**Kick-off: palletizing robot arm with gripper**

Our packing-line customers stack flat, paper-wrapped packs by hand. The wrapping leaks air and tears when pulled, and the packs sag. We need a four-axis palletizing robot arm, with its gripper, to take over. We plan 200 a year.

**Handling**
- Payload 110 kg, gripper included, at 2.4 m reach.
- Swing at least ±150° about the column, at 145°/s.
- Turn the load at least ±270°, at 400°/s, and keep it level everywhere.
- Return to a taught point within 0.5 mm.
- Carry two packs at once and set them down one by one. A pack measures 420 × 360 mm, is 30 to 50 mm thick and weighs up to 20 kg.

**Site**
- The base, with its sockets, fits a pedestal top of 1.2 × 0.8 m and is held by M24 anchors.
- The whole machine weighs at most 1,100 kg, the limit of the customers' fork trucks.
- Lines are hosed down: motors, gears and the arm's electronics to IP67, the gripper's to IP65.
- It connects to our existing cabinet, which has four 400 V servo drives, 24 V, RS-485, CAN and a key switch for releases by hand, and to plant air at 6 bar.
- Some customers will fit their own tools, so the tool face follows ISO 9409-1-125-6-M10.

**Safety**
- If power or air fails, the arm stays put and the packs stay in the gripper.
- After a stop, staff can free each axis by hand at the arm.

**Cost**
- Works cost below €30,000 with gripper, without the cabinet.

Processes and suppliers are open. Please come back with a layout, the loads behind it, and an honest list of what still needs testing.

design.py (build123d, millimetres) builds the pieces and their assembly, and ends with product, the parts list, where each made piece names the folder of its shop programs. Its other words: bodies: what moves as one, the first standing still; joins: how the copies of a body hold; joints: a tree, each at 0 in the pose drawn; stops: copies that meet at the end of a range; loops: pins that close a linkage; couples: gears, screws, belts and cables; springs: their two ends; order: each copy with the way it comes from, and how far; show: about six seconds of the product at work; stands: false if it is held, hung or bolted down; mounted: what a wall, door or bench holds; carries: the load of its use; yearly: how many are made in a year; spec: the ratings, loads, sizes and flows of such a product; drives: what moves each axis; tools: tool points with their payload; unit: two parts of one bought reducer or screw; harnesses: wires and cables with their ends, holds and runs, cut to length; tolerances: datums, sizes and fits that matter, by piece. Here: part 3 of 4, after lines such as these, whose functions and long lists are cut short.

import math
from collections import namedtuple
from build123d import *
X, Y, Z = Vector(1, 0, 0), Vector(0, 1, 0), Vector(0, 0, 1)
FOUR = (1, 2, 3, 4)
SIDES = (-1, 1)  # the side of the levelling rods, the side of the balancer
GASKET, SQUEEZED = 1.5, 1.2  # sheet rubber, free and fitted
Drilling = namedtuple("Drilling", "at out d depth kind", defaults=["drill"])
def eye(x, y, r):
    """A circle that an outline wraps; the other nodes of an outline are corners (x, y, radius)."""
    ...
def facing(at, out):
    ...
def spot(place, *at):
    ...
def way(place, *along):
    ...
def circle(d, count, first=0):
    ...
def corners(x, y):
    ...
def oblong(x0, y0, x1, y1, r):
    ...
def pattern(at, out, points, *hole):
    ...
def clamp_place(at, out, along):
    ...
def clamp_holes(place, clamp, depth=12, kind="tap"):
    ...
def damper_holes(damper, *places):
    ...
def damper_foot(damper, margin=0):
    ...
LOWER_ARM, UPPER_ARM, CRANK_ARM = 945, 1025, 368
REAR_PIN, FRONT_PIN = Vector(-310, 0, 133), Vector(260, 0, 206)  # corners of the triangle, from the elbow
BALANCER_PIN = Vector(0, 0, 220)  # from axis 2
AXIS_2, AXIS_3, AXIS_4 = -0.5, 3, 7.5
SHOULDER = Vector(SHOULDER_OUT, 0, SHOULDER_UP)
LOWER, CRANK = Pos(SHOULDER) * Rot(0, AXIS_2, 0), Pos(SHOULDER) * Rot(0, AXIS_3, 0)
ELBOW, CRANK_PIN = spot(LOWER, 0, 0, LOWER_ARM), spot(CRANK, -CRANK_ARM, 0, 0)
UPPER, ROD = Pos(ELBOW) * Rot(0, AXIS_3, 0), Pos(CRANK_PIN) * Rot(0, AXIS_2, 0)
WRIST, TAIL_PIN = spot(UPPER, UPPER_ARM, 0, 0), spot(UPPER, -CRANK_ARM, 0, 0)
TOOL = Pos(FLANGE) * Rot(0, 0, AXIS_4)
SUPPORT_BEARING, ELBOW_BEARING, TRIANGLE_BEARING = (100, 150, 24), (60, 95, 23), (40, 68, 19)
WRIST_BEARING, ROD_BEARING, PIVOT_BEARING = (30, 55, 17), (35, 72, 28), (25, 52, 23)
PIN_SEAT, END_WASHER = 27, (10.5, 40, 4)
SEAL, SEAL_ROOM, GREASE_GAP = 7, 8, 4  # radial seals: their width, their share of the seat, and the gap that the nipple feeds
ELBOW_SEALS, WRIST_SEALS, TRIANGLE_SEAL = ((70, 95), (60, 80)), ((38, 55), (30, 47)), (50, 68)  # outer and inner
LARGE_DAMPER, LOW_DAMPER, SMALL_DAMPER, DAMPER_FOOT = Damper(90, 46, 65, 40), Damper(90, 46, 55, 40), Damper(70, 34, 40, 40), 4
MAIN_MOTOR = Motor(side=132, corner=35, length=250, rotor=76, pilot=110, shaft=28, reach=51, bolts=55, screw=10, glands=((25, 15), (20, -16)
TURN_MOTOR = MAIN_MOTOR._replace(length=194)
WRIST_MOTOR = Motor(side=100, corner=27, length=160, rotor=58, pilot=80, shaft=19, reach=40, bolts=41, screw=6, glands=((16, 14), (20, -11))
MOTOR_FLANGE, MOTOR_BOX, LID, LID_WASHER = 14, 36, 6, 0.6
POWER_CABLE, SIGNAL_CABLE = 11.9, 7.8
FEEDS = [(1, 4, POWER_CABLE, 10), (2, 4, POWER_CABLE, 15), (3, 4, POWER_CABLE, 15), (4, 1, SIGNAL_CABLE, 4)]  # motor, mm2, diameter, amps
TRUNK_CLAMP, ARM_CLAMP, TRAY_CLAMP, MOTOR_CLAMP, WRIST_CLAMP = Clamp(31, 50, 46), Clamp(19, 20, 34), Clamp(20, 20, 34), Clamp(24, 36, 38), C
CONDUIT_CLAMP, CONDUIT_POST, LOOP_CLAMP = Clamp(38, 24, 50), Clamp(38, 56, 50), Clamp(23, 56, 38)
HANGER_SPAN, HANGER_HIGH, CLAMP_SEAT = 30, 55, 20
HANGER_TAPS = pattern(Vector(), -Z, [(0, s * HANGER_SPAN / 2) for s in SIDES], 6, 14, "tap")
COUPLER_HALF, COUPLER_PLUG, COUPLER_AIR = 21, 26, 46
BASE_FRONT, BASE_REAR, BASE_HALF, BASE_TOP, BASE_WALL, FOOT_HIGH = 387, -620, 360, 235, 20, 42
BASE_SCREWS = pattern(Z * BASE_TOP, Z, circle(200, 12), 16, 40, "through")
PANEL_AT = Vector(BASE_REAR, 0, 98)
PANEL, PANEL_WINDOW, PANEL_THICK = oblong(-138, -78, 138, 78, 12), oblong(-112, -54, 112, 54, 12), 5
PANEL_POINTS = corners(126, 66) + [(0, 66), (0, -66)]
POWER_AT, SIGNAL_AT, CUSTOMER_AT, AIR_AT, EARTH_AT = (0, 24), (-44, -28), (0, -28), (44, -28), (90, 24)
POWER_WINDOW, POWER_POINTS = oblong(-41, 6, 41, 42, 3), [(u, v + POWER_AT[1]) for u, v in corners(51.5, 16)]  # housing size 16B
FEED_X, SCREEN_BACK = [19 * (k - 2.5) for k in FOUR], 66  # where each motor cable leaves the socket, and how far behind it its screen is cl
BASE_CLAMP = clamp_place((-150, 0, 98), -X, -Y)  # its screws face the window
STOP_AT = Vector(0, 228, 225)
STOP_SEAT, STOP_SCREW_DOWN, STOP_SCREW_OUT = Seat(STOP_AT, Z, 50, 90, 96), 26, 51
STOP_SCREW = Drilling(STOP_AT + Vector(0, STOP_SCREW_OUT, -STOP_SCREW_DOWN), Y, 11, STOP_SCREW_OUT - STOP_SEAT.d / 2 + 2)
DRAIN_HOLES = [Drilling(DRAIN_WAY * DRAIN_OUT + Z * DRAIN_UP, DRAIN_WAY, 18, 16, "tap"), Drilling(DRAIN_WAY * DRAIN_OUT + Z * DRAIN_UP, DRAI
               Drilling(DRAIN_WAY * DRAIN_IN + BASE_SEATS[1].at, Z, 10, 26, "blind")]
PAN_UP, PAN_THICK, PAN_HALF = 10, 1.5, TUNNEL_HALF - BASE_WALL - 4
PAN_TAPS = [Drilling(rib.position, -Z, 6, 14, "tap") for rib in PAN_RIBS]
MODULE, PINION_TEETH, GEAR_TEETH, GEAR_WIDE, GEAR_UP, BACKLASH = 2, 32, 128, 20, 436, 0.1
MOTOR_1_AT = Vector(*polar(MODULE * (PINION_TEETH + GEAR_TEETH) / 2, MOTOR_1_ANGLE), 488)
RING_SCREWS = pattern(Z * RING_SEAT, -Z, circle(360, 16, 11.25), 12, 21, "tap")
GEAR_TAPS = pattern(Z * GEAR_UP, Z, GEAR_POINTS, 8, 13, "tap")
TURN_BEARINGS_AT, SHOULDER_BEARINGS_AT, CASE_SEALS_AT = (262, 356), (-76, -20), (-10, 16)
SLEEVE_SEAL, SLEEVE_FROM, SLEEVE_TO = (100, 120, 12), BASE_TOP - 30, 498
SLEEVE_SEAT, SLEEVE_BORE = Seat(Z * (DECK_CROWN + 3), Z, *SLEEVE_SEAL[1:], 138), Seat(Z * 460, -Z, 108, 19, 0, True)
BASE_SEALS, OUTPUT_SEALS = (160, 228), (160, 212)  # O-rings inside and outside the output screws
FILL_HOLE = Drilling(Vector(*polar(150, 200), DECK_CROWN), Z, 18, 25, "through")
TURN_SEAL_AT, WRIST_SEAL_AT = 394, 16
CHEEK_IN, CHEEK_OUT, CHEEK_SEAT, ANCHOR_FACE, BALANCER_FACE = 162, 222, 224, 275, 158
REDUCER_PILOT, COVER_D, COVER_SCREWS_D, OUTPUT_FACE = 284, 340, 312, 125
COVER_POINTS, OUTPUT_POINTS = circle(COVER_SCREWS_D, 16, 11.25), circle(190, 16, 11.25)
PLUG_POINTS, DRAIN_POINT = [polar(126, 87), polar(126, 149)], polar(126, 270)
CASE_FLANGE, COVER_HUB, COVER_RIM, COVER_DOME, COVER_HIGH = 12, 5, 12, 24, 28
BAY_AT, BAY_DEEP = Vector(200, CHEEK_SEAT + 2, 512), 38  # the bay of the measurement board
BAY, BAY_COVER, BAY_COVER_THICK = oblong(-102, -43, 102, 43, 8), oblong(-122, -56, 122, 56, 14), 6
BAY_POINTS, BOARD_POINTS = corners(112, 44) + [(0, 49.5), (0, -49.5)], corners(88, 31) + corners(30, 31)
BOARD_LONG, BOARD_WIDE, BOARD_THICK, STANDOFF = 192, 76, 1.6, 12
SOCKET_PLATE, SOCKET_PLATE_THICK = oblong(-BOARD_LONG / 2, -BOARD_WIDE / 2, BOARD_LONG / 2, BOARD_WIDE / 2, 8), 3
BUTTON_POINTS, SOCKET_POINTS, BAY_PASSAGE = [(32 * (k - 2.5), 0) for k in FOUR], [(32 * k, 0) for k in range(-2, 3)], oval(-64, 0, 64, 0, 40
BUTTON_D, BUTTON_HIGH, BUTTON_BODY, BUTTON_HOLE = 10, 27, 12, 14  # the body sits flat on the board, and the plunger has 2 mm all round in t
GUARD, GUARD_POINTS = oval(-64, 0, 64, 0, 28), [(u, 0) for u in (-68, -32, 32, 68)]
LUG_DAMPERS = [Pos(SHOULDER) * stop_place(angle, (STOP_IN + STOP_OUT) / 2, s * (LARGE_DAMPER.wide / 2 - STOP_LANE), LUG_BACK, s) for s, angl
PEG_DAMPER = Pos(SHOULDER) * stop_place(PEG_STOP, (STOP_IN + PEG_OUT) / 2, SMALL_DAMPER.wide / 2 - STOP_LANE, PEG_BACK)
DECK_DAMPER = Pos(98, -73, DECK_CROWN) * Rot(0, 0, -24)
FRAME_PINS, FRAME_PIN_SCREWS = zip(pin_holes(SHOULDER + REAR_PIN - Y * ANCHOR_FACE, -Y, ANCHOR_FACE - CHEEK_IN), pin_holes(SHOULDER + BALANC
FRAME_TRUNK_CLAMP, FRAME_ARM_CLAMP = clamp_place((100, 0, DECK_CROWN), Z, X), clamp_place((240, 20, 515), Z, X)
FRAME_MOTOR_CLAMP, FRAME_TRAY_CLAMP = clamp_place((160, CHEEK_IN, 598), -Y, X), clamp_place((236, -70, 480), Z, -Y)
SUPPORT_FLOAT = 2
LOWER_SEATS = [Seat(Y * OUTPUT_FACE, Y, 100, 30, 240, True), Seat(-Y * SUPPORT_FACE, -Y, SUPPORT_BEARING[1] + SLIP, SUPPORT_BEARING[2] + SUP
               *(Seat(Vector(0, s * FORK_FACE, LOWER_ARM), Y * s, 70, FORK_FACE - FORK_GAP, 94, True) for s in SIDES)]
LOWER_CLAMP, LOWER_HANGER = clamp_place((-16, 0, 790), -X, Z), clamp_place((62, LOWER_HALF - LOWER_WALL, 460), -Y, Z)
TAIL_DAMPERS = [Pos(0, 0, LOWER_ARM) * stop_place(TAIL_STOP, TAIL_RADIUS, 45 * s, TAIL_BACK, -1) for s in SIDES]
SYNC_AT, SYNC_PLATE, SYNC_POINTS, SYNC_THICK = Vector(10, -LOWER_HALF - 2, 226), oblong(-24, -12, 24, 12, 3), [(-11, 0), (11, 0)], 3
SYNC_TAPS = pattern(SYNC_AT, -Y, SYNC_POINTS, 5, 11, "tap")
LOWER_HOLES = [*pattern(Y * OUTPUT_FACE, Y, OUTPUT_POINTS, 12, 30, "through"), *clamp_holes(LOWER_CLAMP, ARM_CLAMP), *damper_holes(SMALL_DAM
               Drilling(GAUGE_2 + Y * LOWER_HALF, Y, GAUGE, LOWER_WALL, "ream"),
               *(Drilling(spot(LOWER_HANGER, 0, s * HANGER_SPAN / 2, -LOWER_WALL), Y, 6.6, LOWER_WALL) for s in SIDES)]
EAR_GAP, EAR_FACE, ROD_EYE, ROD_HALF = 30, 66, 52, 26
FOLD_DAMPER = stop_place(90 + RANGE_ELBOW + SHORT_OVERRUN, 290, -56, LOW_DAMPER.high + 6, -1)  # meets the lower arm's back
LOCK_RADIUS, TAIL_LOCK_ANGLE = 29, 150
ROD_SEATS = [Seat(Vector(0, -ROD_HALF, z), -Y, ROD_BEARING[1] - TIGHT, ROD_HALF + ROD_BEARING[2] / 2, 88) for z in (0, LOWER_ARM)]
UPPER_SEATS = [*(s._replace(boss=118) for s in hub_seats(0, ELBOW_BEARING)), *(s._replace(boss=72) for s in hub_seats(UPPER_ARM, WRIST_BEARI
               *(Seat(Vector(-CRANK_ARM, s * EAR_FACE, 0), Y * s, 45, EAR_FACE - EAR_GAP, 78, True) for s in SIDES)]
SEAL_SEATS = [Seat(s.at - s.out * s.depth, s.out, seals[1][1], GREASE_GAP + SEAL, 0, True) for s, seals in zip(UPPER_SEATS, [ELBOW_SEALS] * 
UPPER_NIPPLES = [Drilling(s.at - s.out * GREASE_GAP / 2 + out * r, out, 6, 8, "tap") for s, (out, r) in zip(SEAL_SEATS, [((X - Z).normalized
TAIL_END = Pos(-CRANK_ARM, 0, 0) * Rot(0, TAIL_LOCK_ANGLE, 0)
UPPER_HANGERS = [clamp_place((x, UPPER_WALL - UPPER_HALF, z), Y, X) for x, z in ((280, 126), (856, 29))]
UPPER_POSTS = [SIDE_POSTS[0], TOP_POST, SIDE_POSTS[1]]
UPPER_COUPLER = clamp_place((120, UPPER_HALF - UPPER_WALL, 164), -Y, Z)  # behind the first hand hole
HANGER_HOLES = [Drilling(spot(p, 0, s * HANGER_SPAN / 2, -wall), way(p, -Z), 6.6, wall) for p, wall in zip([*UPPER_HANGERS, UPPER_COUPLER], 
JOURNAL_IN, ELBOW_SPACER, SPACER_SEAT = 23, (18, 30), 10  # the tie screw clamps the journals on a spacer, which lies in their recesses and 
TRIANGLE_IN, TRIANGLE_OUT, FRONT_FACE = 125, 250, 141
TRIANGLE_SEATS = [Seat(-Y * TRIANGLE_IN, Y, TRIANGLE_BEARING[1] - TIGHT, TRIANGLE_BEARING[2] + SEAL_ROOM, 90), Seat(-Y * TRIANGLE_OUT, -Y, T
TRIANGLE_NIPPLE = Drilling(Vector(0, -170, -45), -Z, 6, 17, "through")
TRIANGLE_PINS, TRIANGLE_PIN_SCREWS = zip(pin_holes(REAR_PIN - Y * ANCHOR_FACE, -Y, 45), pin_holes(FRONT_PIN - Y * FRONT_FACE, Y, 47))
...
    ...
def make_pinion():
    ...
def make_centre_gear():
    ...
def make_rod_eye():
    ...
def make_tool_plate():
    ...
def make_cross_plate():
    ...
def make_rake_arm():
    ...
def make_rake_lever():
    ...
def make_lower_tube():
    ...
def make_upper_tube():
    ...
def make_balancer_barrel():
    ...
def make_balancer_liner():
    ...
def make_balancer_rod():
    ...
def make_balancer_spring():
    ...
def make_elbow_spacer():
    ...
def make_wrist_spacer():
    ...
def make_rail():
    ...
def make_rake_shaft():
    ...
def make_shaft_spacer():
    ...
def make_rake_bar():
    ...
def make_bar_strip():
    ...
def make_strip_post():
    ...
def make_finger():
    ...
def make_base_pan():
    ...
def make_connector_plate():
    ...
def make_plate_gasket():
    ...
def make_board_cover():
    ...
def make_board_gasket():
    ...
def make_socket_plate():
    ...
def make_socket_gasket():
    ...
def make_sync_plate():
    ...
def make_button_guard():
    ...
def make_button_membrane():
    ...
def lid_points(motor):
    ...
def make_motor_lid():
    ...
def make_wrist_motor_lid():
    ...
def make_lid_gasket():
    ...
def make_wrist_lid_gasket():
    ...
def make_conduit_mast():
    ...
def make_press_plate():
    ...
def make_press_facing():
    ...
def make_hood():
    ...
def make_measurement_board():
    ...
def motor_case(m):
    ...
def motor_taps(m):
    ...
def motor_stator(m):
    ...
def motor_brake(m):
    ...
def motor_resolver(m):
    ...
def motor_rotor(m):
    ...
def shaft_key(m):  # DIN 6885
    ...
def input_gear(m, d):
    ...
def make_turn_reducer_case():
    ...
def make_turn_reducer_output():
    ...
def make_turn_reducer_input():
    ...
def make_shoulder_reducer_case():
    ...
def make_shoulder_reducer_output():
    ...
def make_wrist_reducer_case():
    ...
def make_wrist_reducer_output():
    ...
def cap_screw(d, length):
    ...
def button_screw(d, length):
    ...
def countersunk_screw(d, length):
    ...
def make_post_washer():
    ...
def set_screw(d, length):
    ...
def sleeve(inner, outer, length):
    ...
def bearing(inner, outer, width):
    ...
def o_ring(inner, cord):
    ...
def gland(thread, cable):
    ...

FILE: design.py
def oil_plug(high):
    with BuildPart() as part:
        ring(0, 18, -12, 0)
        ring(0, 23, 0, high)
        hexagon(8, high - 5, high, Mode.SUBTRACT)
    return part.part


def make_taper_plug():
    with BuildPart() as part:
        ring(0, 18, -10, 0)
        hexagon(8, -5, 0, Mode.SUBTRACT)
    return part.part


def make_standoff():
    with BuildPart() as part:
        hexagon(7, -STANDOFF, 0)
        ring(0, 4, -STANDOFF - 10, -STANDOFF)
        ring(0, 4, -8, 0, Mode.SUBTRACT)
    return part.part


def make_grease_nipple():  # DIN 71412
    with BuildPart() as part:
        add(cutter(Vector(), Z, [(2, 10), (3.25, 8), (2.2, 5.5), (3, 3), (3, -5.5)]))
        hexagon(7, 0.5, 3.5)
    return part.part


def make_lock_nut():  # turned and locked from its face
    with BuildPart() as part:
        ring(37, 48, 0, 2)
        ring(37, 52, 2, 5)
        ring(35, 52, 5, 18)
        drill(pattern(Z * 18, Z, circle(44, 4), 4, 6))  # for the pin spanner
        with Locations((0, 0, 17)), PolarLocations(22, 4, 45):  # the locking screws' sockets
            Box(2.5, 2.5, 2, mode=Mode.SUBTRACT)
    return part.part


def block_damper(d):
    with BuildPart() as part:
        add(mound(damper_foot(d), d.high, 2, 0))
        points = [(s * d.span / 2, 0) for s in SIDES]
        drill(pattern(Z * d.high, Z, points, 11, d.high - DAMPER_FOOT) + pattern(Z * DAMPER_FOOT, Z, points, 6.6, DAMPER_FOOT))
    return part.part


def cable_clamp(c):
    with BuildPart() as part:
        top = c.height + c.bore / 2 + 5
        prism(oblong(-c.span / 2 - 8, 0, c.span / 2 + 8, top, 2), -10, 10, Plane.YZ)
        bore((10, 0, c.height), X, c.bore, 20)
        points = [(0, s * c.span / 2) for s in SIDES]
        drill(pattern(Z * CLAMP_SEAT, Z, points, 6.6, CLAMP_SEAT) + pattern(Z * top, Z, points, 11, top - CLAMP_SEAT))
    return part.part


def cable_hanger(c):
    with BuildPart() as part:
        prism(oblong(-21, 0, 21, HANGER_HIGH + 16, 2), -10, 10, Plane.YZ)
        bore((10, 0, HANGER_HIGH), X, c.bore, 20)
        drill(HANGER_TAPS)
    return part.part


def make_line_coupler():
    with BuildPart() as part:
        prism(oblong(-COUPLER_HALF, 0, COUPLER_HALF, COUPLER_AIR + 10, 2), -10, 10, Plane.YZ)
        bore((0, COUPLER_HALF, COUPLER_AIR), Y, 6, 2 * COUPLER_HALF)
        drill(HANGER_TAPS)
    return part.part

def make_power_socket():
    with BuildPart() as part:
        plate(oblong(-57, -22, 57, 22, 4), 4, [([(u, v - POWER_AT[1]) for u, v in POWER_POINTS], 4.5)])
        prism(oblong(-46, -21, 46, 21, 4), 4, 28)
        block(-42, 42, -17, 17, 16, 28, Mode.SUBTRACT)
        block(-40, 40, -17, 17, -14, 0)
        block(-40, 40, -11, 11, -SCREEN_BACK - 6, -14)  # its screen frame
        block(-38, 38, -11, 11, 6 - SCREEN_BACK, -14, Mode.SUBTRACT)
        drill([Drilling(Vector(x, 0, 6 - SCREEN_BACK), Z, d, 12) for x, (_, _, d, _) in zip(FEED_X, FEEDS)])
    return part.part


def bulkhead(d, mouth, passage):
    with BuildPart() as part:
        ring(0, 20, -16, 0)
        hexagon(25, 0, 5)
        ring(mouth, d, 5, 24)
        ring(0, passage, -16, 5, Mode.SUBTRACT)
    return part.part


def nut(d, flats, high):
    with BuildPart() as part:
        hexagon(flats, 0, high)
        ring(0, d, 0, high, Mode.SUBTRACT)
    return part.part


def make_clevis_nut():
    with BuildPart() as part:
        add(nut(8, 13, 6.8))
        ring(8, 11.5, 6.8, 9.2)
    return part.part


def make_bay_socket():
    with BuildPart() as part:
        ring(0, 26, 0, STANDOFF)
        ring(0, 20, -12, 0)
        ring(0, 17, -26, -12)
        ring(12, 14, -26, -16, Mode.SUBTRACT)
    return part.part


def make_brake_button():
    with BuildPart() as part:
        prism(oblong(-BUTTON_BODY / 2, -BUTTON_BODY / 2, BUTTON_BODY / 2, BUTTON_BODY / 2, 1), 0, 15)
        ring(0, BUTTON_D, 15, BUTTON_HIGH)
    return part.part


def make_sleeve_liner():
    with BuildPart() as part:
        spin([(40, -20, 2), (45, -20, 0), (45, 0, 0), (51, 0, 0), (51, 8, 2), (40, 8, 8)])
    return part.part


def make_shaft_bush():
    with BuildPart() as part:
        ring(SHAFT_D + 0.08, 23, -CROSS_THICK, 0)
        ring(SHAFT_D + 0.08, 30, 0, 1.5)
    return part.part


def make_cylinder_body():
    with BuildPart() as part:
        prism([eye(0, 0, 13), (18, -13, 0), (18, 13, 0)], -10.8, 19.8)
        barrel(X * 135, X, 46, 121)
        for x in CYLINDER_PORTS:
            barrel((x, 33, 0), Y, 12, 14)
        barrel((CYLINDER_PORTS[0], -33, 0), -Y, 20, 14)  # its sprung bolt locks the rod while the rake is shut, and air to the port opposite draws it
        block(50, 128, -5, 5, RAKE_SENSOR.position.Z - SENSOR_HIGH, -21)  # slotted rail for the sensor
        block(50, 128, -SENSOR_WIDE / 2, SENSOR_WIDE / 2, -30, RAKE_SENSOR.position.Z, Mode.SUBTRACT)
        bore(X * 135, X, 14.06, 20)
        bore(X * 120, X, 40.06, 12 + CYLINDER_STROKE)
        ring(0, 16.08, -11, 24, Mode.SUBTRACT)
    return part.part


def make_cylinder_rod():
    with BuildPart() as part:
        barrel(X * (120 - CYLINDER_STROKE), X, 40, 12)
        barrel(X * 156, X, 14, 90)
        block(146, CYLINDER_SHUT + 11, -10, 10, -CLEVIS / 2, CLEVIS / 2)
        block(156, CYLINDER_SHUT + 11, -10, 10, -7.9, 7.9, Mode.SUBTRACT)
        bore((CYLINDER_SHUT, 0, CLEVIS / 2), Z, 10.06, CLEVIS)
    return part.part


def shoulder_screw(d, length, threaded):  # ISO 7379
    top = length + d / 2 + 2
    with BuildPart() as part:
        ring(0, d - 2, -threaded, 0)
        ring(0, d, 0, length)
        ring(0, d + 6, length, top)
        hexagon(d / 2, top - 5, top, Mode.SUBTRACT)
    return part.part


def make_press_cylinder():
    with BuildPart() as part:
        prism(oblong(-PRESS_HALF, -PRESS_SIDE, PRESS_HALF, PRESS_SIDE, 3), -124, -18)
        with Locations((0, 0, -71)), GridLocations(18, 2 * PRESS_SIDE, 2, 2):  # slots for the sensors
            Box(SENSOR_WIDE, 2 * SENSOR_HIGH, 106, mode=Mode.SUBTRACT)
        drill(pattern(-Z * 124, -Z, [(0, s * GUIDE_Y) for s in SIDES], GUIDE_D + 0.06, 100) + [Drilling(-Z * 124, -Z, 12.06, 40)])
        ring(0, PRESS_BORE + 0.06, -34 - PRESS_STROKE, -24, Mode.SUBTRACT)
        drill([Drilling(Vector(PRESS_HALF, u, v), X, 6.6, 2 * PRESS_HALF) for u, v in PRESS_POINTS])
    return part.part


def make_press_slide():
    with BuildPart() as part:
        prism(oblong(-21, -55, 21, 55, 4), PAD_Z, PAD_Z + 12)
        for y, d in ((-GUIDE_Y, GUIDE_D), (0, 12), (GUIDE_Y, GUIDE_D)):
            barrel((0, y, -30), Z, d, -42 - PAD_Z)
        ring(0, PRESS_BORE, -34, -24)
        drill(SLIDE_TAPS)
    return part.part


def make_helper_cylinder():
    with BuildPart() as part:
        prism(oblong(-PRESS_HALF, -HELPER_SIDE, PRESS_HALF, HELPER_SIDE, 3), HELPER_TOP - 88, HELPER_TOP)
        ring(0, PRESS_BORE + 0.06, HELPER_TOP - 16 - PRESS_STROKE, HELPER_TOP - 6, Mode.SUBTRACT)
        ring(0, 12.06, HELPER_TOP - 88, HELPER_TOP - 20, Mode.SUBTRACT)
        drill([Drilling(Vector(PRESS_HALF, u, v), X, 6.6, 2 * PRESS_HALF) for u, v in PRESS_POINTS])
    return part.part


def make_cylinder_sensor():
    with BuildPart() as part:
        block(-SENSOR_LONG / 2, SENSOR_LONG / 2, -SENSOR_WIDE / 2, SENSOR_WIDE / 2, 0, SENSOR_HIGH)
        hexagon(1.5, SENSOR_HIGH - 2, SENSOR_HIGH, Mode.SUBTRACT)  # the screw that clamps it in its slot
    return part.part


def make_helper_rod():
    with BuildPart() as part:
        ring(0, PRESS_BORE, HELPER_TOP - 16, HELPER_TOP - 6)
        ring(0, 12, PAD_Z, HELPER_TOP - 16)
        drill([HELPER_TAP])
    return part.part


def make_valve_terminal():
    with BuildPart() as part:
        block(-VALVE_HALF, VALVE_HALF, -100, 100, RAIL_UNDER - 40, RAIL_UNDER)
        with Locations((0, 0, RAIL_UNDER - 55)), GridLocations(0, 20, 1, 6):
            Box(2 * VALVE_HALF, 18, 30)
        for s in SIDES:
            for y, z in INPUT_POINTS:
                barrel((s * VALVE_HALF, s * y, z), X * s, 11, 2, INPUT_PROUD)
        drill(pattern(Z * RAIL_UNDER, Z, [(0, s * RAIL_Y) for s in SIDES], 6.6, 40))
    return part.part


def make_junction_box():
    with BuildPart() as part:
        long, deep, high = BOX_SIZE
        prism(oblong(-long / 2, -high / 2, long / 2, high / 2, 5), -deep / 2, deep / 2 - 12, Plane.XZ)
        prism(oblong(4 - long / 2, 4 - high / 2, long / 2 - 4, high / 2 - 4, 3), 4 - deep / 2, deep / 2, Plane.XZ, Mode.SUBTRACT)
        block(-50, 50, 0, deep / 2 - 4, -15, 25)  # terminals
        drill([Drilling(Vector(x, 0, -PLATE_THICK - BOX_SCREW_DOWN) - BOX_AT + Y * (BOX_AT.Y + deep / 2), Y, 6.6, 4) for x in BOX_SCREW_X])
    return part.part


def make_junction_lid():
    with BuildPart() as part:
        long, deep, high = BOX_SIZE
        add(Plane.XZ.offset(deep / 2 - 12) * mound(oblong(-long / 2, -high / 2, long / 2, high / 2, 5), 12, 3))
    return part.part


# Where things stand
DRIVES = [facing(SHOULDER + Y * s * CHEEK_SEAT, Y * s) for s in (1, -1)]  # axis 2, axis 3
COVERS = [d * Pos(0, 0, CASE_FLANGE) for d in DRIVES]
MOTORS = [Pos(MOTOR_1_AT) * Rot(0, 0, 90), *(c * Pos(0, 0, COVER_HIGH) for c in COVERS)]
ROTORS = [MOTORS[0] * Rot(0, 0, 180 / PINION_TEETH), *MOTORS[1:]]
OUTPUTS = [LOWER * facing(Y * CHEEK_SEAT, Y), CRANK * facing(-Y * CHEEK_SEAT, -Y)]
OUTPUT_FACES = [place * Pos(0, 0, OUTPUT_FACE - CHEEK_SEAT) for place in OUTPUTS]
HAND = Pos(WRIST)
DRIVE_4 = HAND * Pos(POT_AT - Z * 10)
MOTOR_4 = DRIVE_4 * Pos(0, 0, 67) * Rot(0, 0, 180)
SERVOS = list(zip([*MOTORS, MOTOR_4], (TURN_MOTOR, MAIN_MOTOR, MAIN_MOTOR, WRIST_MOTOR)))
SERVO_NAMES = ["Turn motor {}-1", "Motor {}-1", "Motor {}-2", "Wrist motor {}-1"]
LIDS = [place * Pos(0, 0, m.length) for place, m in SERVOS]
POWER_GLANDS, SIGNAL_GLANDS = ([place * facing(motor_taps(m)[k].at, -Y) for place, m in SERVOS] for k in (0, 1))
LID_SCREWS = [place * p for place, m in SERVOS for p in (Pos(u, v, m.length + SQUEEZED + LID) for u, v in lid_points(m))]
ROD_ENDS = [CRANK * Pos(-CRANK_ARM, 0, 0), UPPER * TAIL_END]
DAMPERS = {"Arm damper": (LARGE_DAMPER, LUG_DAMPERS), "Crank damper": (SMALL_DAMPER, [PEG_DAMPER]), "Deck damper": (LARGE_DAMPER, [DECK_DAMPER]),
           "Fold damper": (LOW_DAMPER, [CRANK * FOLD_DAMPER]), "Tail damper": (SMALL_DAMPER, [LOWER * p for p in TAIL_DAMPERS])}
PIVOTS = [facing(at + Y * y, Y * s) for at, y, s in ((SHOULDER + REAR_PIN, -ANCHOR_FACE, -1), (ELBOW + REAR_PIN, -ANCHOR_FACE, -1), (ELBOW + FRONT_PIN, -FRONT_FACE, 1),
                                                    (WRIST + FRONT_PIN, -WRIST_FACE, -1), (SHOULDER + BALANCER_PIN, BALANCER_FACE, 1), (ELBOW, BALANCER_FACE, 1))]
EYE_AT = [spot(p, 0, 0, PIVOT_STAND) for p in PIVOTS]
EYES = [clamp_place(EYE_AT[k], way(PIVOTS[k], -Z), EYE_AT[other] - EYE_AT[k]) for k, other in enumerate((1, 0, 3, 2, 5, 4))]
TUBES = [e * facing(X * TUBE_START, X) for e in EYES]
BALANCER, BALANCER_TOP = EYES[5] * facing(Vector(), X), TUBES[5] * Pos(0, 0, 1)
PANEL_FACE, BAY_FACE = facing(PANEL_AT - X * (SQUEEZED + PANEL_THICK), -X), facing(BAY_AT + Y * (SQUEEZED + BAY_COVER_THICK), Y)
FLIP, BEDDED = Rot(0, 180, 0), Pos(0, 0, (SQUEEZED - GASKET) / 2)
PIN_BACKS = [facing(origin + h.at, h.out) for origin, h in ((Vector(), FRAME_PIN_SCREWS[0]), *((ELBOW, h) for h in TRIANGLE_PIN_SCREWS),
                                                            (WRIST, Drilling(FRONT_PIN - Y * WRIST_GAP, Y, 25, 0)), (Vector(), FRAME_PIN_SCREWS[1]))]
EARTH, EARTH_WASHER = PANEL_FACE * Pos(*EARTH_AT, -PANEL_THICK) * FLIP, 0.7
BAY_FLOOR = facing(BAY_AT - Y * BAY_DEEP, Y)
SOCKETS = BAY_FLOOR * Pos(0, 0, SQUEEZED + SOCKET_PLATE_THICK)
BOARD = SOCKETS * Pos(0, 0, STANDOFF)
ZONES = [TOOL * Pos(s * ZONE_PITCH / 2, 0, 0) for s in SIDES]
RAKES = [zone * Rot(0, 0, a) for zone in ZONES for a in (0, 180)]
SHAFTS = [r * Pos(0, -SHAFT_Y, SHAFT_Z) for r in RAKES]
BARS = [s * Pos(0, -BAR_OUT, -BAR_DOWN) for s in SHAFTS]
CYLINDERS = [r * clamp_place(CYLINDER_AT, -X, LEVER_PIN_AT - CYLINDER_AT) for r in RAKES]
PADS = [zone * Rot(0, 0, a) for zone, a in zip(ZONES, (180, 0))]
PRESSES, HELPERS = ([pad * Rot(0, 0, a) * Pos(PRESS_X, 0, 0) for pad in PADS] for a in (0, 180))
SENSORS = [*(c * RAKE_SENSOR for c in CYLINDERS), *(p * PRESS_SENSOR for p in PRESSES)]
CLAMPS = {"Trunk clamp": (TRUNK_CLAMP, [BASE_CLAMP, FRAME_TRUNK_CLAMP]), "Arm clamp": (ARM_CLAMP, [FRAME_ARM_CLAMP, LOWER * LOWER_CLAMP]), "Tray clamp": (TRAY_CLAMP, [FRAME_TRAY_CLAMP]),
          "Motor clamp": (MOTOR_CLAMP, [FRAME_MOTOR_CLAMP]), "Conduit post": (CONDUIT_POST, [UPPER * p for p in UPPER_POSTS]),
          "Conduit clamp": (CONDUIT_CLAMP, [HAND * MAST_FOOT * p for p in MAST_CLAMPS]), "Wrist clamp": (WRIST_CLAMP, [HAND * WEB_CLAMP]),
          "Loop clamp": (LOOP_CLAMP, [TOOL * Pos(0, RAIL_Y, -PLATE_THICK) * RAIL_CLAMP])}
HANGERS = [LOWER * LOWER_HANGER, *(UPPER * p for p in UPPER_HANGERS)]


def each(piece, places, *steps):
    """Copies of a piece at each place, and at each of the steps from there."""
    return [Part(piece.wrapped.Moved((place * step).wrapped)) for place in places for step in steps or [Location()]]


def over(holes, grip):
    return [facing(h.at + h.out * grip, h.out) for h in holes]


def at(points, z):
    return [Pos(*p, z) for p in points]


def up(*heights):
    return [Pos(0, 0, z) for z in heights]


def clamps(name):
    return each(cable_clamp(CLAMPS[name][0]), CLAMPS[name][1])


def dampers(name):
    return each(block_damper(DAMPERS[name][0]), DAMPERS[name][1])


if __name__ == "__main__":
    support_inner, support_outer = bearing(*SUPPORT_BEARING)
    elbow_inner, elbow_outer = bearing(*ELBOW_BEARING)
    triangle_inner, triangle_outer = bearing(*TRIANGLE_BEARING)
    wrist_inner, wrist_outer = bearing(*WRIST_BEARING)
    rod_inner, rod_outer = bearing(*ROD_BEARING)
    pivot_inner, pivot_outer = bearing(*PIVOT_BEARING)
    seated = lambda seats: [facing(s.at - s.out * s.depth, s.out) for s in seats]
    assembly = Compound(children=[
        Location() * make_base(),  # Base
        Pos(0, 0, SLEEVE_FROM) * make_cable_sleeve(),  # Cable sleeve
        Pos(0, 0, SLEEVE_TO) * make_sleeve_liner(),  # Sleeve liner
        Pos(STOP_AT - Z * STOP_SEAT.depth) * make_stop_pin(),  # Stop pin
        facing(STOP_SCREW.at, Y) * cap_screw(10, 40),  # Stop screw
        facing(PANEL_AT, -X) * BEDDED * make_plate_gasket(),  # Plate gasket
        PANEL_FACE * Pos(0, 0, -PANEL_THICK) * make_connector_plate(),  # Connector plate
        *each(cap_screw(6, 16), [PANEL_FACE], *at(PANEL_POINTS, EARTH_WASHER)),  # Plate screw
        Pos(0, 0, PAN_UP - PAN_THICK) * make_base_pan(),  # Base pan
        *each(button_screw(6, 12), over(PAN_TAPS, PAN_THICK)),  # Pan screw
        PANEL_FACE * Pos(*POWER_AT) * make_power_socket(),  # Power socket
        *each(cap_screw(4, 8), [PANEL_FACE], *at(POWER_POINTS, 4)),  # Socket screw
        *each(bulkhead(23, 18, 1), [PANEL_FACE], *at([SIGNAL_AT, CUSTOMER_AT], 0)),  # Signal socket
        PANEL_FACE * Pos(*AIR_AT) * bulkhead(18, 10, 6),  # Air inlet
        *each(nut(20, 25, 5), [*(PANEL_FACE * p for p in at([SIGNAL_AT, CUSTOMER_AT, AIR_AT], -PANEL_THICK)), *(SOCKETS * p for p in at(SOCKET_POINTS, -SOCKET_PLATE_THICK))], *up(-5)),  # Socket nut
        PANEL_FACE * Pos(*EARTH_AT) * cap_screw(6, 16),  # Earth stud
        *each(sleeve(6.4, 11, EARTH_WASHER), [EARTH, *(PANEL_FACE * p for p in at(PANEL_POINTS, 0))]),  # Earth washer
        EARTH * Pos(0, 0, EARTH_WASHER + 1) * nut(6, 10, 5.2),  # Earth nut
        Location() * make_turn_reducer_case(),  # Turn reducer case
        Location() * make_turn_reducer_output(),  # Turn reducer output
        Location() * make_turn_reducer_input(),  # Turn reducer input
        *each(sleeve(240.06, 280, 24), up(*TURN_BEARINGS_AT)),  # Turn main bearing
        *each(o_ring(BASE_SEALS[0], 3), [*up(BASE_TOP), *OUTPUT_FACES], *up(1.15)),  # Inner seal
        Pos(0, 0, BASE_TOP + 1.15) * o_ring(BASE_SEALS[1], 3),  # Base seal
        *each(o_ring(OUTPUT_SEALS[1], 3), OUTPUT_FACES, *up(1.15)),  # Output seal
        Pos(0, 0, TURN_SEAL_AT) * o_ring(315, 3),  # Turn seal
        *each(make_taper_plug(), over([DRAIN_HOLES[0], FILL_HOLE], -2)),  # Taper plug
        *each(cap_screw(16, 180), over(BASE_SCREWS, 150)),  # Base screw
        Pos(0, 0, GEAR_UP) * make_centre_gear(),  # Centre gear
        *each(cap_screw(8, 20), over(GEAR_TAPS, 10)),  # Gear screw
        Location() * make_frame(),  # Frame
        Pos(SLEEVE_SEAT.at - Z * SLEEVE_SEAT.depth) * sleeve(*SLEEVE_SEAL),  # Sleeve seal
        *each(cap_screw(12, 40), over(RING_SCREWS, 22)),  # Ring screw
        *dampers("Arm damper"),  # Arm damper
        *dampers("Crank damper"),  # Crank damper
        *dampers("Deck damper"),  # Deck damper
        *dampers("Fold damper"),  # Fold damper
        *dampers("Tail damper"),  # Tail damper
        *each(button_screw(6, 16), [s for size, places in DAMPERS.values() for s in over(damper_holes(size, *places), DAMPER_FOOT)]),  # Damper screw
        MOTORS[0] * motor_case(TURN_MOTOR),  # Turn motor case
        MOTORS[0] * motor_stator(TURN_MOTOR),  # Turn motor stator
        MOTORS[0] * motor_brake(TURN_MOTOR),  # Turn motor brake
        MOTORS[0] * motor_resolver(TURN_MOTOR),  # Turn motor resolver
        ROTORS[0] * motor_rotor(TURN_MOTOR),  # Turn motor rotor
        *each(motor_case(MAIN_MOTOR), MOTORS[1:]),  # Motor case
        *each(motor_stator(MAIN_MOTOR), MOTORS[1:]),  # Motor stator
        *each(motor_brake(MAIN_MOTOR), MOTORS[1:]),  # Motor brake
        *each(motor_resolver(MAIN_MOTOR), MOTORS[1:]),  # Motor resolver
        *each(motor_rotor(MAIN_MOTOR), ROTORS[1:]),  # Motor rotor
        *each(shaft_key(MAIN_MOTOR), ROTORS),  # Motor key
        *each(o_ring(115, 3), MOTORS, *up(1.15)),  # Motor seal
        *each(cap_screw(10, 25), MOTORS, *at(corners(MAIN_MOTOR.bolts, MAIN_MOTOR.bolts), MOTOR_FLANGE)),  # Motor screw
        *each(make_lid_gasket(), LIDS[:3], BEDDED),  # Lid gasket
        *each(make_motor_lid(), LIDS[:3], *up(SQUEEZED)),  # Motor lid
        *each(sleeve(5.3, 10, LID_WASHER), LID_SCREWS),  # Lid washer
        *each(button_screw(5, 16), LID_SCREWS, *up(LID_WASHER)),  # Lid screw
        *each(gland(25, POWER_CABLE), POWER_GLANDS[:3]),  # Power gland
        *each(gland(20, SIGNAL_CABLE), SIGNAL_GLANDS),  # Signal gland
        ROTORS[0] * Pos(0, 0, GEAR_UP - MOTOR_1_AT.Z) * make_pinion(),  # Pinion
        ROTORS[0] * Pos(0, 0, GEAR_UP - MOTOR_1_AT.Z - 4) * sleeve(*END_WASHER),  # Pinion washer
        ROTORS[0] * Pos(0, 0, GEAR_UP - MOTOR_1_AT.Z - 4) * FLIP * cap_screw(10, 20),  # Pinion screw
        *each(make_shoulder_reducer_case(), DRIVES),  # Shoulder reducer case
        *each(make_shoulder_reducer_output(), OUTPUTS),  # Shoulder reducer output
        *each(input_gear(MAIN_MOTOR, 44), ROTORS[1:]),  # Shoulder input gear
        *each(sleeve(226.06, 266, 20), DRIVES, *up(*SHOULDER_BEARINGS_AT)),  # Shoulder main bearing
        *each(o_ring(279, 3), DRIVES, *up(*CASE_SEALS_AT)),  # Case seal
        *each(cap_screw(12, 120), OUTPUTS, *at(OUTPUT_POINTS, 0)),  # Output screw
        *each(make_gear_cover(), COVERS),  # Gear cover
        *each(cap_screw(12, 45), COVERS, *at(COVER_POINTS, COVER_RIM)),  # Cover screw
        *each(oil_plug(6), COVERS, *at(PLUG_POINTS, COVER_DOME - 2)),  # Oil plug
        *each(oil_plug(24), COVERS, *at([DRAIN_POINT], COVER_DOME - 2)),  # Drain plug
        BAY_FLOOR * BEDDED * make_socket_gasket(),  # Socket gasket
        BAY_FLOOR * Pos(0, 0, SQUEEZED) * make_socket_plate(),  # Socket plate
        *each(make_bay_socket(), [SOCKETS], *at(SOCKET_POINTS, 0)),  # Bay socket
        facing(BAY_AT, Y) * BEDDED * make_board_gasket(),  # Board gasket
        BAY_FACE * Pos(0, 0, -BAY_COVER_THICK) * make_board_cover(),  # Board cover
        *each(button_screw(5, 16), [BAY_FACE], *at(BAY_POINTS, 0)),  # Bay screw
        BAY_FACE * BEDDED * make_button_membrane(),  # Button membrane
        BAY_FACE * Pos(0, 0, SQUEEZED) * make_button_guard(),  # Button guard
        *each(cap_screw(4, 12), [BAY_FACE], *at(GUARD_POINTS, SQUEEZED + LID)),  # Guard screw
        *each(make_standoff(), [BOARD], *at(BOARD_POINTS, 0)),  # Standoff
        BOARD * make_measurement_board(),  # Measurement board
        *each(cap_screw(4, 8), [BOARD], *at(BOARD_POINTS, BOARD_THICK)),  # Board screw
        *each(make_brake_button(), [BOARD], *at(BUTTON_POINTS, BOARD_THICK)),  # Brake button
        LOWER * make_lower_arm(),  # Lower arm
        LOWER * facing(SYNC_AT, -Y) * make_sync_plate(),  # Sync plate
        *each(button_screw(5, 12), [LOWER], *over(SYNC_TAPS, SYNC_THICK)),  # Sync screw
        CRANK * make_crank(),  # Crank
        *each(support_inner, [LOWER * seated(LOWER_SEATS)[1]], *up(SUPPORT_FLOAT)),  # Support inner ring
        *each(support_outer, [LOWER * seated(LOWER_SEATS)[1]], *up(SUPPORT_FLOAT)),  # Support outer ring
        UPPER * make_upper_arm(),  # Upper arm
        *each(elbow_inner, [UPPER], *seated(UPPER_SEATS[:2])),  # Elbow inner ring
        *each(elbow_outer, [UPPER], *seated(UPPER_SEATS[:2])),  # Elbow outer ring
        *each(sleeve(*ELBOW_SEALS[0], SEAL), [UPPER], *over(UPPER_SEATS[:2], -SEAL)),  # Elbow seal
        *each(sleeve(*ELBOW_SEALS[1], SEAL), [UPPER], *seated(SEAL_SEATS[:2])),  # Elbow back seal
        *each(make_grease_nipple(), [*(UPPER * p for p in over(UPPER_NIPPLES, 0)), facing(ELBOW + TRIANGLE_NIPPLE.at, -Z), BALANCER_TOP * facing(HEAD_NIPPLE.at, -Z)]),  # Grease nipple

        facing(ELBOW - Y * JOURNAL_IN, -Y) * make_near_journal(),  # Near journal
        facing(ELBOW + Y * JOURNAL_IN, Y) * make_far_journal(),  # Far journal
        facing(ELBOW, Y) * make_elbow_spacer(),  # Elbow spacer
        facing(ELBOW - Y * 122, -Y) * cap_screw(16, 180),  # Elbow tie screw
        ROD * make_drive_rod(),  # Drive rod
        *each(rod_inner, [ROD], *seated(ROD_SEATS)),  # Rod inner ring
        *each(rod_outer, [ROD], *seated(ROD_SEATS)),  # Rod outer ring
        *each(make_rod_ring(), [ROD * p for p in seated(ROD_SEATS)], *up(ROD_BEARING[2])),  # Rod ring
        *each(make_rod_pin(), ROD_ENDS, facing(Y * 38.5, -Y)),  # Rod pin
        *each(make_rod_sleeve(), ROD_ENDS, facing(Y * ROD_BEARING[2] / 2, Y)),  # Rod sleeve
        *each(cap_screw(12, 35), ROD_ENDS, facing(Y * (EAR_FACE - 12), Y)),  # Sleeve screw
        *each(cap_screw(6, 16), ROD_ENDS, facing((-LOCK_RADIUS, -EAR_FACE - 5, 0), -Y)),  # Lock screw
        Pos(ELBOW) * make_triangle(),  # Triangle
        *each(triangle_inner, [Pos(ELBOW)], *seated(TRIANGLE_SEATS)),  # Triangle inner ring
        *each(triangle_outer, [Pos(ELBOW)], *seated(TRIANGLE_SEATS)),  # Triangle outer ring
        facing(ELBOW - Y * TRIANGLE_IN, -Y) * sleeve(*TRIANGLE_SEAL, SEAL),  # Triangle seal
        Pos(ELBOW) * seated(TRIANGLE_SEATS)[1] * Pos(0, 0, TRIANGLE_BEARING[2]) * make_lock_nut(),  # Lock nut
        facing(ELBOW - Y * (TRIANGLE_OUT - 8), -Y) * make_elbow_cap(),  # Elbow cap
        *each(make_rod_eye(), EYES),  # Rod eye
        TUBES[0] * make_lower_tube(),  # Lower tube
        TUBES[2] * make_upper_tube(),  # Upper tube
        *each(pivot_inner, EYES, *seated(EYE_SEATS[:1])),  # Pivot inner ring
        *each(pivot_outer, EYES, *seated(EYE_SEATS[:1])),  # Pivot outer ring
        *each(make_pivot_pin(), PIVOTS[:5], *up(-PIN_SEAT)),  # Pivot pin
        PIN_BACKS[0] * cap_screw(10, 100),  # Anchor screw
        *each(button_screw(10, 30), [PIN_BACKS[1], PIN_BACKS[4]]),  # Pin screw
        PIN_BACKS[2] * sleeve(*END_WASHER),  # Pin washer
        PIN_BACKS[2] * Pos(0, 0, END_WASHER[2]) * button_screw(10, 40),  # Corner screw
        PIN_BACKS[3] * make_post_washer(),  # Post washer
        PIN_BACKS[3] * Pos(0, 0, END_WASHER[2]) * countersunk_screw(10, 20),  # Post screw
        *each(make_pivot_cap(), PIVOTS, *up(PIVOT_STAND + PIVOT_BEARING[2] / 2)),  # Pivot cap
        *each(button_screw(10, 30), PIVOTS, *up(46)),  # Pivot screw
        BALANCER_TOP * make_balancer_head(),  # Balancer head
        *each(set_screw(10, 20), [BALANCER_TOP], *over(JACK_TAPS, 20 - HEAD_THICK)),  # Jack screw
        BALANCER * Pos(0, 0, BARREL_FROM) * make_balancer_barrel(),  # Balancer barrel
        BALANCER * Pos(0, 0, LINER_FROM) * make_balancer_liner(),  # Balancer liner
        BALANCER * Pos(0, 0, BARREL_TO - END_SPIGOT - END_PILOT) * make_balancer_end(),  # Balancer end
        BALANCER * Pos(0, 0, BARREL_TO - 19) * sleeve(TUBE_D + 0.1, 32, 40),  # Balancer bush
        BALANCER * Pos(0, 0, BARREL_TO + END_NOSE - SEAL) * sleeve(TUBE_D, 38, SEAL),  # Rod wiper
        BALANCER * Pos(0, 0, COLLAR_AT) * make_rod_collar(),  # Rod collar
        BALANCER * Pos(0, 0, COLLAR_AT) * over(ROD_COLLAR.holes, 1.5 - COLLAR_D)[0] * sleeve(3.6, 6, 45),  # Collar pin
        *each(button_screw(8, 16), [BALANCER * Pos(0, 0, BARREL_FROM)], *over(BARREL_HOLES, 0)),  # Barrel screw
        BALANCER * Pos(0, 0, PISTON_AT + PISTON_HIGH) * make_balancer_rod(),  # Balancer rod
        BALANCER * Pos(0, 0, PISTON_AT) * make_spring_seat(),  # Spring seat
        BALANCER * Pos(0, 0, PISTON_AT + 17) * FLIP * cap_screw(16, 45),  # Seat screw
        BALANCER * Pos(0, 0, PISTON_AT + PISTON_RIM) * make_balancer_spring(),  # Balancer spring
        HAND * make_wrist_housing(),  # Wrist housing
        *each(wrist_inner, [UPPER], *seated(UPPER_SEATS[2:4])),  # Wrist inner ring
        *each(wrist_outer, [UPPER], *seated(UPPER_SEATS[2:4])),  # Wrist outer ring
        *each(sleeve(*WRIST_SEALS[0], SEAL), [UPPER], *over(UPPER_SEATS[2:4], -SEAL)),  # Wrist seal
        *each(sleeve(*WRIST_SEALS[1], SEAL), [UPPER], *seated(SEAL_SEATS[2:])),  # Wrist back seal
        facing(WRIST - Y * WRIST_JOURNAL_IN, -Y) * make_near_stub(),  # Near stub
        facing(WRIST + Y * WRIST_JOURNAL_IN, Y) * make_far_stub(),  # Far stub
        facing(WRIST, Y) * make_wrist_spacer(),  # Wrist spacer
        facing(WRIST + Y * 72, Y) * cap_screw(10, 130),  # Wrist tie screw
        facing(WRIST + Y * 95, Y) * make_stub_cap(),  # Stub cap
        DRIVE_4 * make_motor_adapter(),  # Motor adapter
        DRIVE_4 * make_wrist_reducer_case(),  # Wrist reducer case
        DRIVE_4 * Rot(0, 0, AXIS_4) * make_wrist_reducer_output(),  # Wrist reducer output
        MOTOR_4 * input_gear(WRIST_MOTOR, 32),  # Wrist input gear
        *each(cap_screw(10, 30), ROTORS[1:], Pos(0, 0, -MAIN_MOTOR.reach - 16) * FLIP),  # Input screw
        MOTOR_4 * Pos(0, 0, -WRIST_MOTOR.reach - 16) * FLIP * cap_screw(6, 25),  # Wrist input screw
        DRIVE_4 * Pos(0, 0, WRIST_SEAL_AT) * o_ring(121, 3),  # Wrist case seal
        *each(cap_screw(8, 40), [DRIVE_4 * FLIP], *at(POT_POINTS, 15)),  # Pot screw
        MOTOR_4 * motor_case(WRIST_MOTOR),  # Wrist motor case
        MOTOR_4 * motor_stator(WRIST_MOTOR),  # Wrist motor stator
        MOTOR_4 * motor_brake(WRIST_MOTOR),  # Wrist motor brake
        MOTOR_4 * motor_resolver(WRIST_MOTOR),  # Wrist motor resolver
        MOTOR_4 * motor_rotor(WRIST_MOTOR),  # Wrist motor rotor
        MOTOR_4 * shaft_key(WRIST_MOTOR),  # Wrist motor key
        MOTOR_4 * Pos(0, 0, 1.15) * o_ring(85, 3),  # Wrist motor seal
        *each(cap_screw(6, 25), [MOTOR_4], *at(corners(WRIST_MOTOR.bolts, WRIST_MOTOR.bolts), MOTOR_FLANGE)),  # Wrist motor screw
        LIDS[3] * BEDDED * make_wrist_lid_gasket(),  # Wrist lid gasket
        LIDS[3] * Pos(0, 0, SQUEEZED) * make_wrist_motor_lid(),  # Wrist motor lid
        POWER_GLANDS[3] * gland(16, SIGNAL_CABLE),  # Small gland
        TOOL * make_tool_flange(),  # Tool flange
        *each(cap_screw(10, 35), [TOOL * FLIP], *at(FLANGE_POINTS, -66.5)),  # Flange screw
        TOOL * Pos(*FLANGE_DOWEL, 78.5) * sleeve(0, 6, 16),  # Flange dowel
        TOOL * Pos(*TOOL_DOWEL, -9) * sleeve(0, 10, 24),  # Tool dowel
        HAND * MAST_FOOT * make_conduit_mast(),  # Conduit mast
        *each(cap_screw(6, 16), [HAND], *over(WRIST_JIG_HOLES[:2], MAST_THICK)),  # Mast screw
        *clamps("Trunk clamp"),  # Trunk clamp
        *clamps("Arm clamp"),  # Arm clamp
        *clamps("Tray clamp"),  # Tray clamp
        *clamps("Motor clamp"),  # Motor clamp
        *clamps("Conduit post"),  # Conduit post
        *clamps("Conduit clamp"),  # Conduit clamp
        *clamps("Wrist clamp"),  # Wrist clamp
        *clamps("Loop clamp"),  # Loop clamp
        *each(cap_screw(6, 30), [s for size, places in CLAMPS.values() for p in places for s in over(clamp_holes(p, size), CLAMP_SEAT)]),  # Clamp screw
        *each(cable_hanger(ARM_CLAMP), HANGERS[:2]),  # Arm hanger
        HANGERS[2] * cable_hanger(WRIST_CLAMP),  # Wrist hanger
        UPPER * UPPER_COUPLER * make_line_coupler(),  # Line coupler
        *each(button_screw(6, 25), [LOWER], *over(LOWER_HOLES[-2:], 0)),  # Lower hanger screw
        *each(button_screw(6, 20), [UPPER], *over(HANGER_HOLES, 0)),  # Upper hanger screw
        TOOL * make_tool_plate(),  # Tool plate
        *each(cap_screw(10, 30), [TOOL * FLIP], *at(TOOL_POINTS, PLATE_THICK)),  # Tool screw
        *each(make_rail(), [TOOL], *at([(0, s * RAIL_Y) for s in SIDES], -PLATE_THICK)),  # Rail
        *each(cap_screw(8, 35), [TOOL], *at(TOOL_PLATE_POINTS, 0)),  # Rail screw
        *each(make_cross_plate(), RAKES, facing(-X * (CROSS_X + CROSS_THICK / 2), X)),  # Cross plate
        *each(cap_screw(8, 30), [TOOL], *at([(x, s * RAIL_Y) for x in RAIL_CROSS_X for s in SIDES], -PLATE_THICK - 9)),  # Cross screw
        *each(make_shaft_bush(), SHAFTS, *(facing(X * s * (CROSS_X + CROSS_THICK / 2), X * s) for s in SIDES)),  # Shaft bush
        *each(make_rake_shaft(), SHAFTS),  # Rake shaft
        *each(make_shaft_spacer(), SHAFTS, *(facing(X * s * BAR_LONG / 2, X * -s) for s in SIDES)),  # Shaft spacer
        *each(make_rake_arm(), SHAFTS, facing(-X * SHAFT_LONG / 2, X), facing(X * BAR_LONG / 2, X)),  # Rake arm
        *each(make_rake_lever(), SHAFTS, facing(-X * (CYLINDER_X + LEVER_THICK / 2), X)),  # Rake lever
        *each(sleeve(3.6, 6, 36), SHAFTS, *over(SHAFT_HOLES, -28)),  # Cross pin
        *each(make_rake_bar(), BARS),  # Rake bar
        *each(make_finger(), BARS, *at([(x, 0) for x in FINGER_X], BAR_HIGH / 2 - 1)),  # Finger
        *each(button_screw(6, 25), BARS, *over(BAR_HOLES[6:10], ARM_THICK)),  # Bar screw
        *each(sleeve(2.4, 4, 28), BARS, *over(BAR_PIN_HOLES, ARM_THICK - 28)),  # Bar pin
        *each(make_strip_post(), BARS, *over(BAR_HOLES[10:], 0)),  # Strip post
        *each(make_bar_strip(), BARS, Pos(0, -STRIP_OFF - (BAR_WIDE + STRIP_WIDE) / 2, 0)),  # Bar strip
        *each(cap_screw(5, 60), BARS, *over(BAR_HOLES[10:], STRIP_OFF + STRIP_WIDE)),  # Strip screw
        *each(make_cylinder_body(), CYLINDERS),  # Cylinder body
        *each(make_cylinder_rod(), CYLINDERS),  # Cylinder rod
        *each(make_cylinder_sleeve(), CYLINDERS, Pos(0, 0, 24) * FLIP),  # Cylinder sleeve
        *each(sleeve(10.5, 20, 2), CYLINDERS, *up(-13)),  # Cylinder washer
        *each(cap_screw(10, 50), CYLINDERS, Pos(0, 0, -13) * FLIP),  # Cylinder screw
        *each(sleeve(10.06, 12, LEVER_THICK), CYLINDERS, Pos(CYLINDER_SHUT, 0, -LEVER_THICK / 2)),  # Lever bush
        *each(shoulder_screw(10, CLEVIS, 13), CYLINDERS, Pos(CYLINDER_SHUT, 0, -CLEVIS / 2)),  # Clevis screw
        *each(make_clevis_nut(), CYLINDERS, Pos(CYLINDER_SHUT, 0, -CLEVIS / 2) * FLIP),  # Clevis nut
        *each(make_press_cylinder(), PRESSES),  # Press cylinder
        *each(make_press_slide(), PRESSES),  # Press slide
        *each(make_helper_cylinder(), HELPERS),  # Helper cylinder
        *each(make_helper_rod(), HELPERS),  # Helper rod
        *each(cap_screw(6, 55), PRESSES + HELPERS, *(facing((PRESS_HALF, u, v), X) for u, v in PRESS_POINTS)),  # Press screw
        *each(make_cylinder_sensor(), SENSORS),  # Cylinder sensor
        *each(make_press_plate(), PADS, *up(PAD_Z - PAD_THICK)),  # Press plate
        *each(make_press_facing(), PADS, *up(PAD_Z - PAD_THICK - FACING_THICK)),  # Press facing
        *each(button_screw(6, 12), PADS, *(p * FLIP for p in at(PAD_POINTS, PAD_Z - PAD_THICK))),  # Pad screw
        TOOL * make_valve_terminal(),  # Valve terminal
        *each(cap_screw(6, 55), [TOOL * FLIP], *at([(0, s * RAIL_Y) for s in SIDES], 40 - RAIL_UNDER)),  # Valve screw
        *each(make_hood(), ZONES),  # Hood
        *each(button_screw(5, 12), ZONES, *at(HOOD_POINTS, HOOD_WALL - PLATE_THICK)),  # Hood screw
        TOOL * Pos(BOX_AT) * make_junction_box(),  # Junction box
        TOOL * Pos(BOX_AT) * make_junction_lid(),  # Junction lid
        *each(cap_screw(6, 16), [TOOL * Pos(0, -RAIL_Y, -PLATE_THICK)], *over(RAIL_JIG_HOLES, 4)),  # Box screw
    ])


# Wiring. The controller has a cabinet of its own, whose stop chain cuts the drives and the brakes' 24 V.
# 3 x 400 V from its four drives, power socket: motor 1 (10 A) and motors 2 and 3 (15 A) by 4x4, motor 4 (4 A) by 4x1. Each keeps jacket and screen from the socket to its motor.
# The screen is bonded all round at both ends: in the motor's EMC gland, and in a clamp of the socket's frame, which is wired to the earth stud.
# First signal socket (10x0.5): 24 V and RS-485 for the board, a release line for each brake, and HAND24V (3 A) for the brake buttons, which is live only while the
# controller's key switch is held at "release by hand". The signal cables' screens end on the metal shells of their plugs and sockets, and the two signal sockets are coded apart.
# Board to each motor (10x0.25): a screened pair each for excitation, sine, cosine, thermistor and brake.
# 24 V 1 A and CAN, second signal socket (4x0.5), and air at 6 bar: to a plug and a union in the upper arm, and on by the dress pack to the gripper.
# The trunk is torsion cables for 180 degrees a metre, loose in a sleeve. Its 1.4 m between the clamps lie in a coil in the base, which winds and unwinds with axis 1.
LINK_NETS, TOOL_NETS = ["HAND24V", "GND", "A", "B", *(f"RELEASE{k}" for k in FOUR), "+24V", "GND"], ["TOOL24V", "TOOL0V", "CANH", "CANL"]
CAN_FIRST_PIN = 2  # M12 as CiA 303-1: 1 screen, 2 +24 V, 3 0 V, 4 CAN high, 5 CAN low
BRAKE_OHMS, AMPS = (36, 36, 36, 60), {"HAND24V": 2.5, "+24V": 0.3, "GND": 1.4, "TOOL24V": 1, "TOOL0V": 1, **{f"{net}{k}": 0.7 for net in ("BRAKE", "RELEASE") for k in FOUR}}
COLOURS = "white brown green yellow grey pink blue red black violet".split()  # DIN 47100
HERE, TIE_X = Location(), 92  # the ties go round the rails where no hood lies on them
GLANDS = [(power, f"Signal gland-{k}") for k, power in zip(FOUR, ("Power gland-1", "Power gland-2", "Power gland-3", "Small gland-1"))]
MOTOR_TAILS = [("far side", (155, 90), (150, 98)), ("motor 2", (160, 90), (175, 98)), ("motor 3", (185, 90), (180, 98)), ("motor 4", (165, 63), (180, 66))]  # before and behind each gland


def motor_nets(k):
    return [*(f"{winding}{k}{lead}" for winding in ("EXC", "SIN", "COS") for lead in "PN"), f"PTC{k}", "GND", f"BRAKE{k}", "GND"]


def end(on, by, place, point, out, **more):
    return {"on": on, "by": by, "at": spot(place, point), "out": way(place, out), **more}


def hold(place, point, along=X, **more):
    return {"at": spot(place, point), "along": way(place, along).normalized(), **more}


def led(place, *points):
    return [spot(place, p) for p in points]


def signal_cores(nets, start=1, finish=1):
    """Cores on pins in a row, from the first pin at each end."""
    return [[net, str(start + k), str(finish + k), colour, AMPS.get(net, 0.1)] for k, (net, colour) in enumerate(zip(nets, COLOURS))]


def power_cores(k, amps):
    cores = zip((f"U{k}", f"V{k}", f"W{k}", "PE"), ("brown", "black", "grey", "green-yellow"))
    return [[net, str(pin), str(pin), colour, amps * (net != "PE")] for pin, (net, colour) in enumerate(cores, 1)]


def cable(kind, d, start, finish, cores):
    return {"kind": kind, "d": d, "from": start, "to": finish, "cores": cores}


def hose(d, start, finish):
    return {"kind": "blue PU hose", "d": d, "from": start, "to": finish}


def jumper(name, start, finish, length, points, line):
    return {"name": name, "after": "Junction box-1", "ends": {"a": start, "b": finish}, "runs": [["a", length, *points, "b"]], "cables": [line]}


def valve_port(z, valve, port):
    return end("Valve terminal-1", "fitting", PADS[z - 1], (VALVE_HALF - ZONE_PITCH / 2, valve, VALVE_PORTS[port]), X)


def air_line(name, valve, port, length, points):
    return {**jumper(name, valve, port, length, points, hose(6, "a", "b")), "after": "Cross screw-8"}


def rail_tie(z, x, y, across):
    return hold(PADS[z - 1], (x, y, RAIL_UNDER - across / 2 - 0.2), tie=f"Rail-{1 + (y * SIDES[z - 1] > 0)}")


def rake_lines(z, k, valve, lengths):
    """Both hoses of a rake's cylinder, from the two ports of its own valve."""
    return [air_line(f"Rake {k} {what}", valve_port(z, valve, port), end(f"Cylinder body-{k}", "fitting", CYLINDERS[k - 1], (CYLINDER_PORTS[port], 33, 0), Y), length, led(PADS[z - 1], *points))
            for port, (what, (length, *points)) in enumerate(zip(("open", "shut"), lengths))]


def press_lines(z):
    """Both hoses of a press cylinder, through the windows of both cross plates and tied to the rail between them."""
    pad, ports = PADS[z - 1], {"down": -30, "up": -80}
    return {"name": f"Press {z}", "after": "Cross screw-8", "holds": {"inner": rail_tie(z, -TIE_X, 70, 12), "outer": hold(pad, (TIE_X, 70, RAIL_UNDER - 7))},
            "ends": {**{f"valve {what}": valve_port(z, PRESS_VALVE, port) for port, what in enumerate(ports)},
                     **{what: end(f"Press cylinder-{z}", "fitting", PRESSES[z - 1], (PRESS_HALF, 0, height), X) for what, height in ports.items()}},
            "runs": [["valve down", 128, "inner", 186, "outer", 232, *led(pad, (CROSS_X, 58, -62), (205, 62, -52), (238, 32, -38)), "down"],
                     ["valve up", 130, "inner"], ["outer", 235, *led(pad, (CROSS_X, 58, -71), (205, 62, -76), (238, 32, -79)), "up"]],
            "cables": [hose(6, f"valve {what}", what) for what in ports]}


def helper_line(z, what, outlet, height, length, *points):
    """A hose to the plain cylinder, from the second outlet of the same port of the press's valve."""
    pad = PADS[z - 1]
    return air_line(f"Helper {z} {what}", end("Valve terminal-1", "fitting", pad, (outlet - ZONE_PITCH / 2, PRESS_VALVE, RAIL_UNDER - 70), -Z),
                    end(f"Helper cylinder-{z}", "fitting", pad, (-PRESS_X, HELPER_SIDE, HELPER_TOP - height), Y), length, led(pad, *points))


def sensor_lines(z, inner, outer):
    """The leads of a zone's three switches, tied to the other rail; pins as IEC 60947-5-2."""
    pad, switches = PADS[z - 1], {"press": (z + 4, 1), "outer rake": (outer, -1), "inner rake": (inner, 1)}
    cores = lambda k: [[net, str(pin), str(pin), colour, 0.02] for pin, (net, colour) in enumerate((("TOOL24V", "brown"), (f"OUT{k}", "white"), ("TOOL0V", "blue"), (f"IN{k}", "black")), 1)]
    return {"name": f"Switches {z}", "after": "Cross screw-8", "holds": {"inner": rail_tie(z, -TIE_X, -78, 6), "outer": rail_tie(z, TIE_X, -78, 6)},
            "ends": {**{name: end(f"Cylinder sensor-{k}", "mould", SENSORS[k - 1], (s * SENSOR_LONG / 2, 0, 3.2), (s, 0, 0.2)) for name, (k, s) in switches.items()},
                     **{f"{name} input": end("Valve terminal-1", "M8 4", pad, (VALVE_HALF + INPUT_PROUD - ZONE_PITCH / 2, *point), X, keyed="marked sleeves") for name, point in zip(switches, INPUT_POINTS)}},
            "runs": [*([f"{name} input", length, "inner"] for name, length in zip(switches, (108, 108, 125))),
                     ["inner", 165, *led(pad, (-60, -78, -70), (-78, -60, -130)), "inner rake"], ["inner", 186, "outer", 165, *led(pad, (122, -80, -68), (92, -72, -112)), "outer rake"],
                     ["outer", 128, *led(pad, (120, -58, -42), (140, -54, -20), (158, -55, -6)), "press"]],
            "cables": [cable("4x0.08 PUR robot cable", SENSOR_CABLE, name, f"{name} input", cores(k)) for name, (k, _) in switches.items()]}


def coupling(by, z, side):
    """A plug or a hose on the coupler, toward the wrist (1) or the tail (-1)."""
    return end("Line coupler-1", by, UPPER * UPPER_COUPLER, (0, -COUPLER_HALF * side, z), -Y * side)


ALL_CLAMPS = {f"{name} {k}".lower(): hold(place, Z * size.height, by=f"{name}-{k}") for name, (size, places) in CLAMPS.items() for k, place in enumerate(places, 1)}
DRESS_CLAMPS = {name: clamp for name, clamp in ALL_CLAMPS.items() if name.startswith(("conduit", "loop"))}
MAIN_HARNESS = {
    "name": "Arm", "after": "Stub cap-1",

    "ends": {**{f"feed {k}": end("Power socket-1", "ferrule", PANEL_FACE, (x, POWER_AT[1], -14), -Z, row=Z, pitch=6) for k, x in zip(FOUR, FEED_X)},
             "link": end("Signal socket-1", "solder", PANEL_FACE, (*SIGNAL_AT, -16), -Z, row=Y, pitch=2),
             "customer": end("Signal socket-2", "solder", PANEL_FACE, (*CUSTOMER_AT, -16), -Z, row=Y, pitch=3),
             "air": end("Air inlet-1", "fitting", PANEL_FACE, (*AIR_AT, -16), -Z),
             "tool": coupling("M12 5", COUPLER_PLUG, 1), "tool air": coupling("fitting", COUPLER_AIR, 1),
             **{f"J{k}": end(f"Bay socket-{k}", "M17 10", SOCKETS, (*point, -26), -Z, keyed="coded inserts") for k, point in enumerate(SOCKET_POINTS, 1)},
             **{f"{what} {k}": end(name.format("case"), plug, place, (x, m.side / 2 - 32, m.length - MOTOR_BOX / 2), -Y, row=way(place, X))
                for k, name, (place, m) in zip(FOUR, SERVO_NAMES, SERVOS) for what, plug, (_, x) in zip(("power", "signal"), ("Mini-Fit 2x2" if m == WRIST_MOTOR else "Powerpole 2x2", "Micro-Fit 2x5"), m.glands)}},
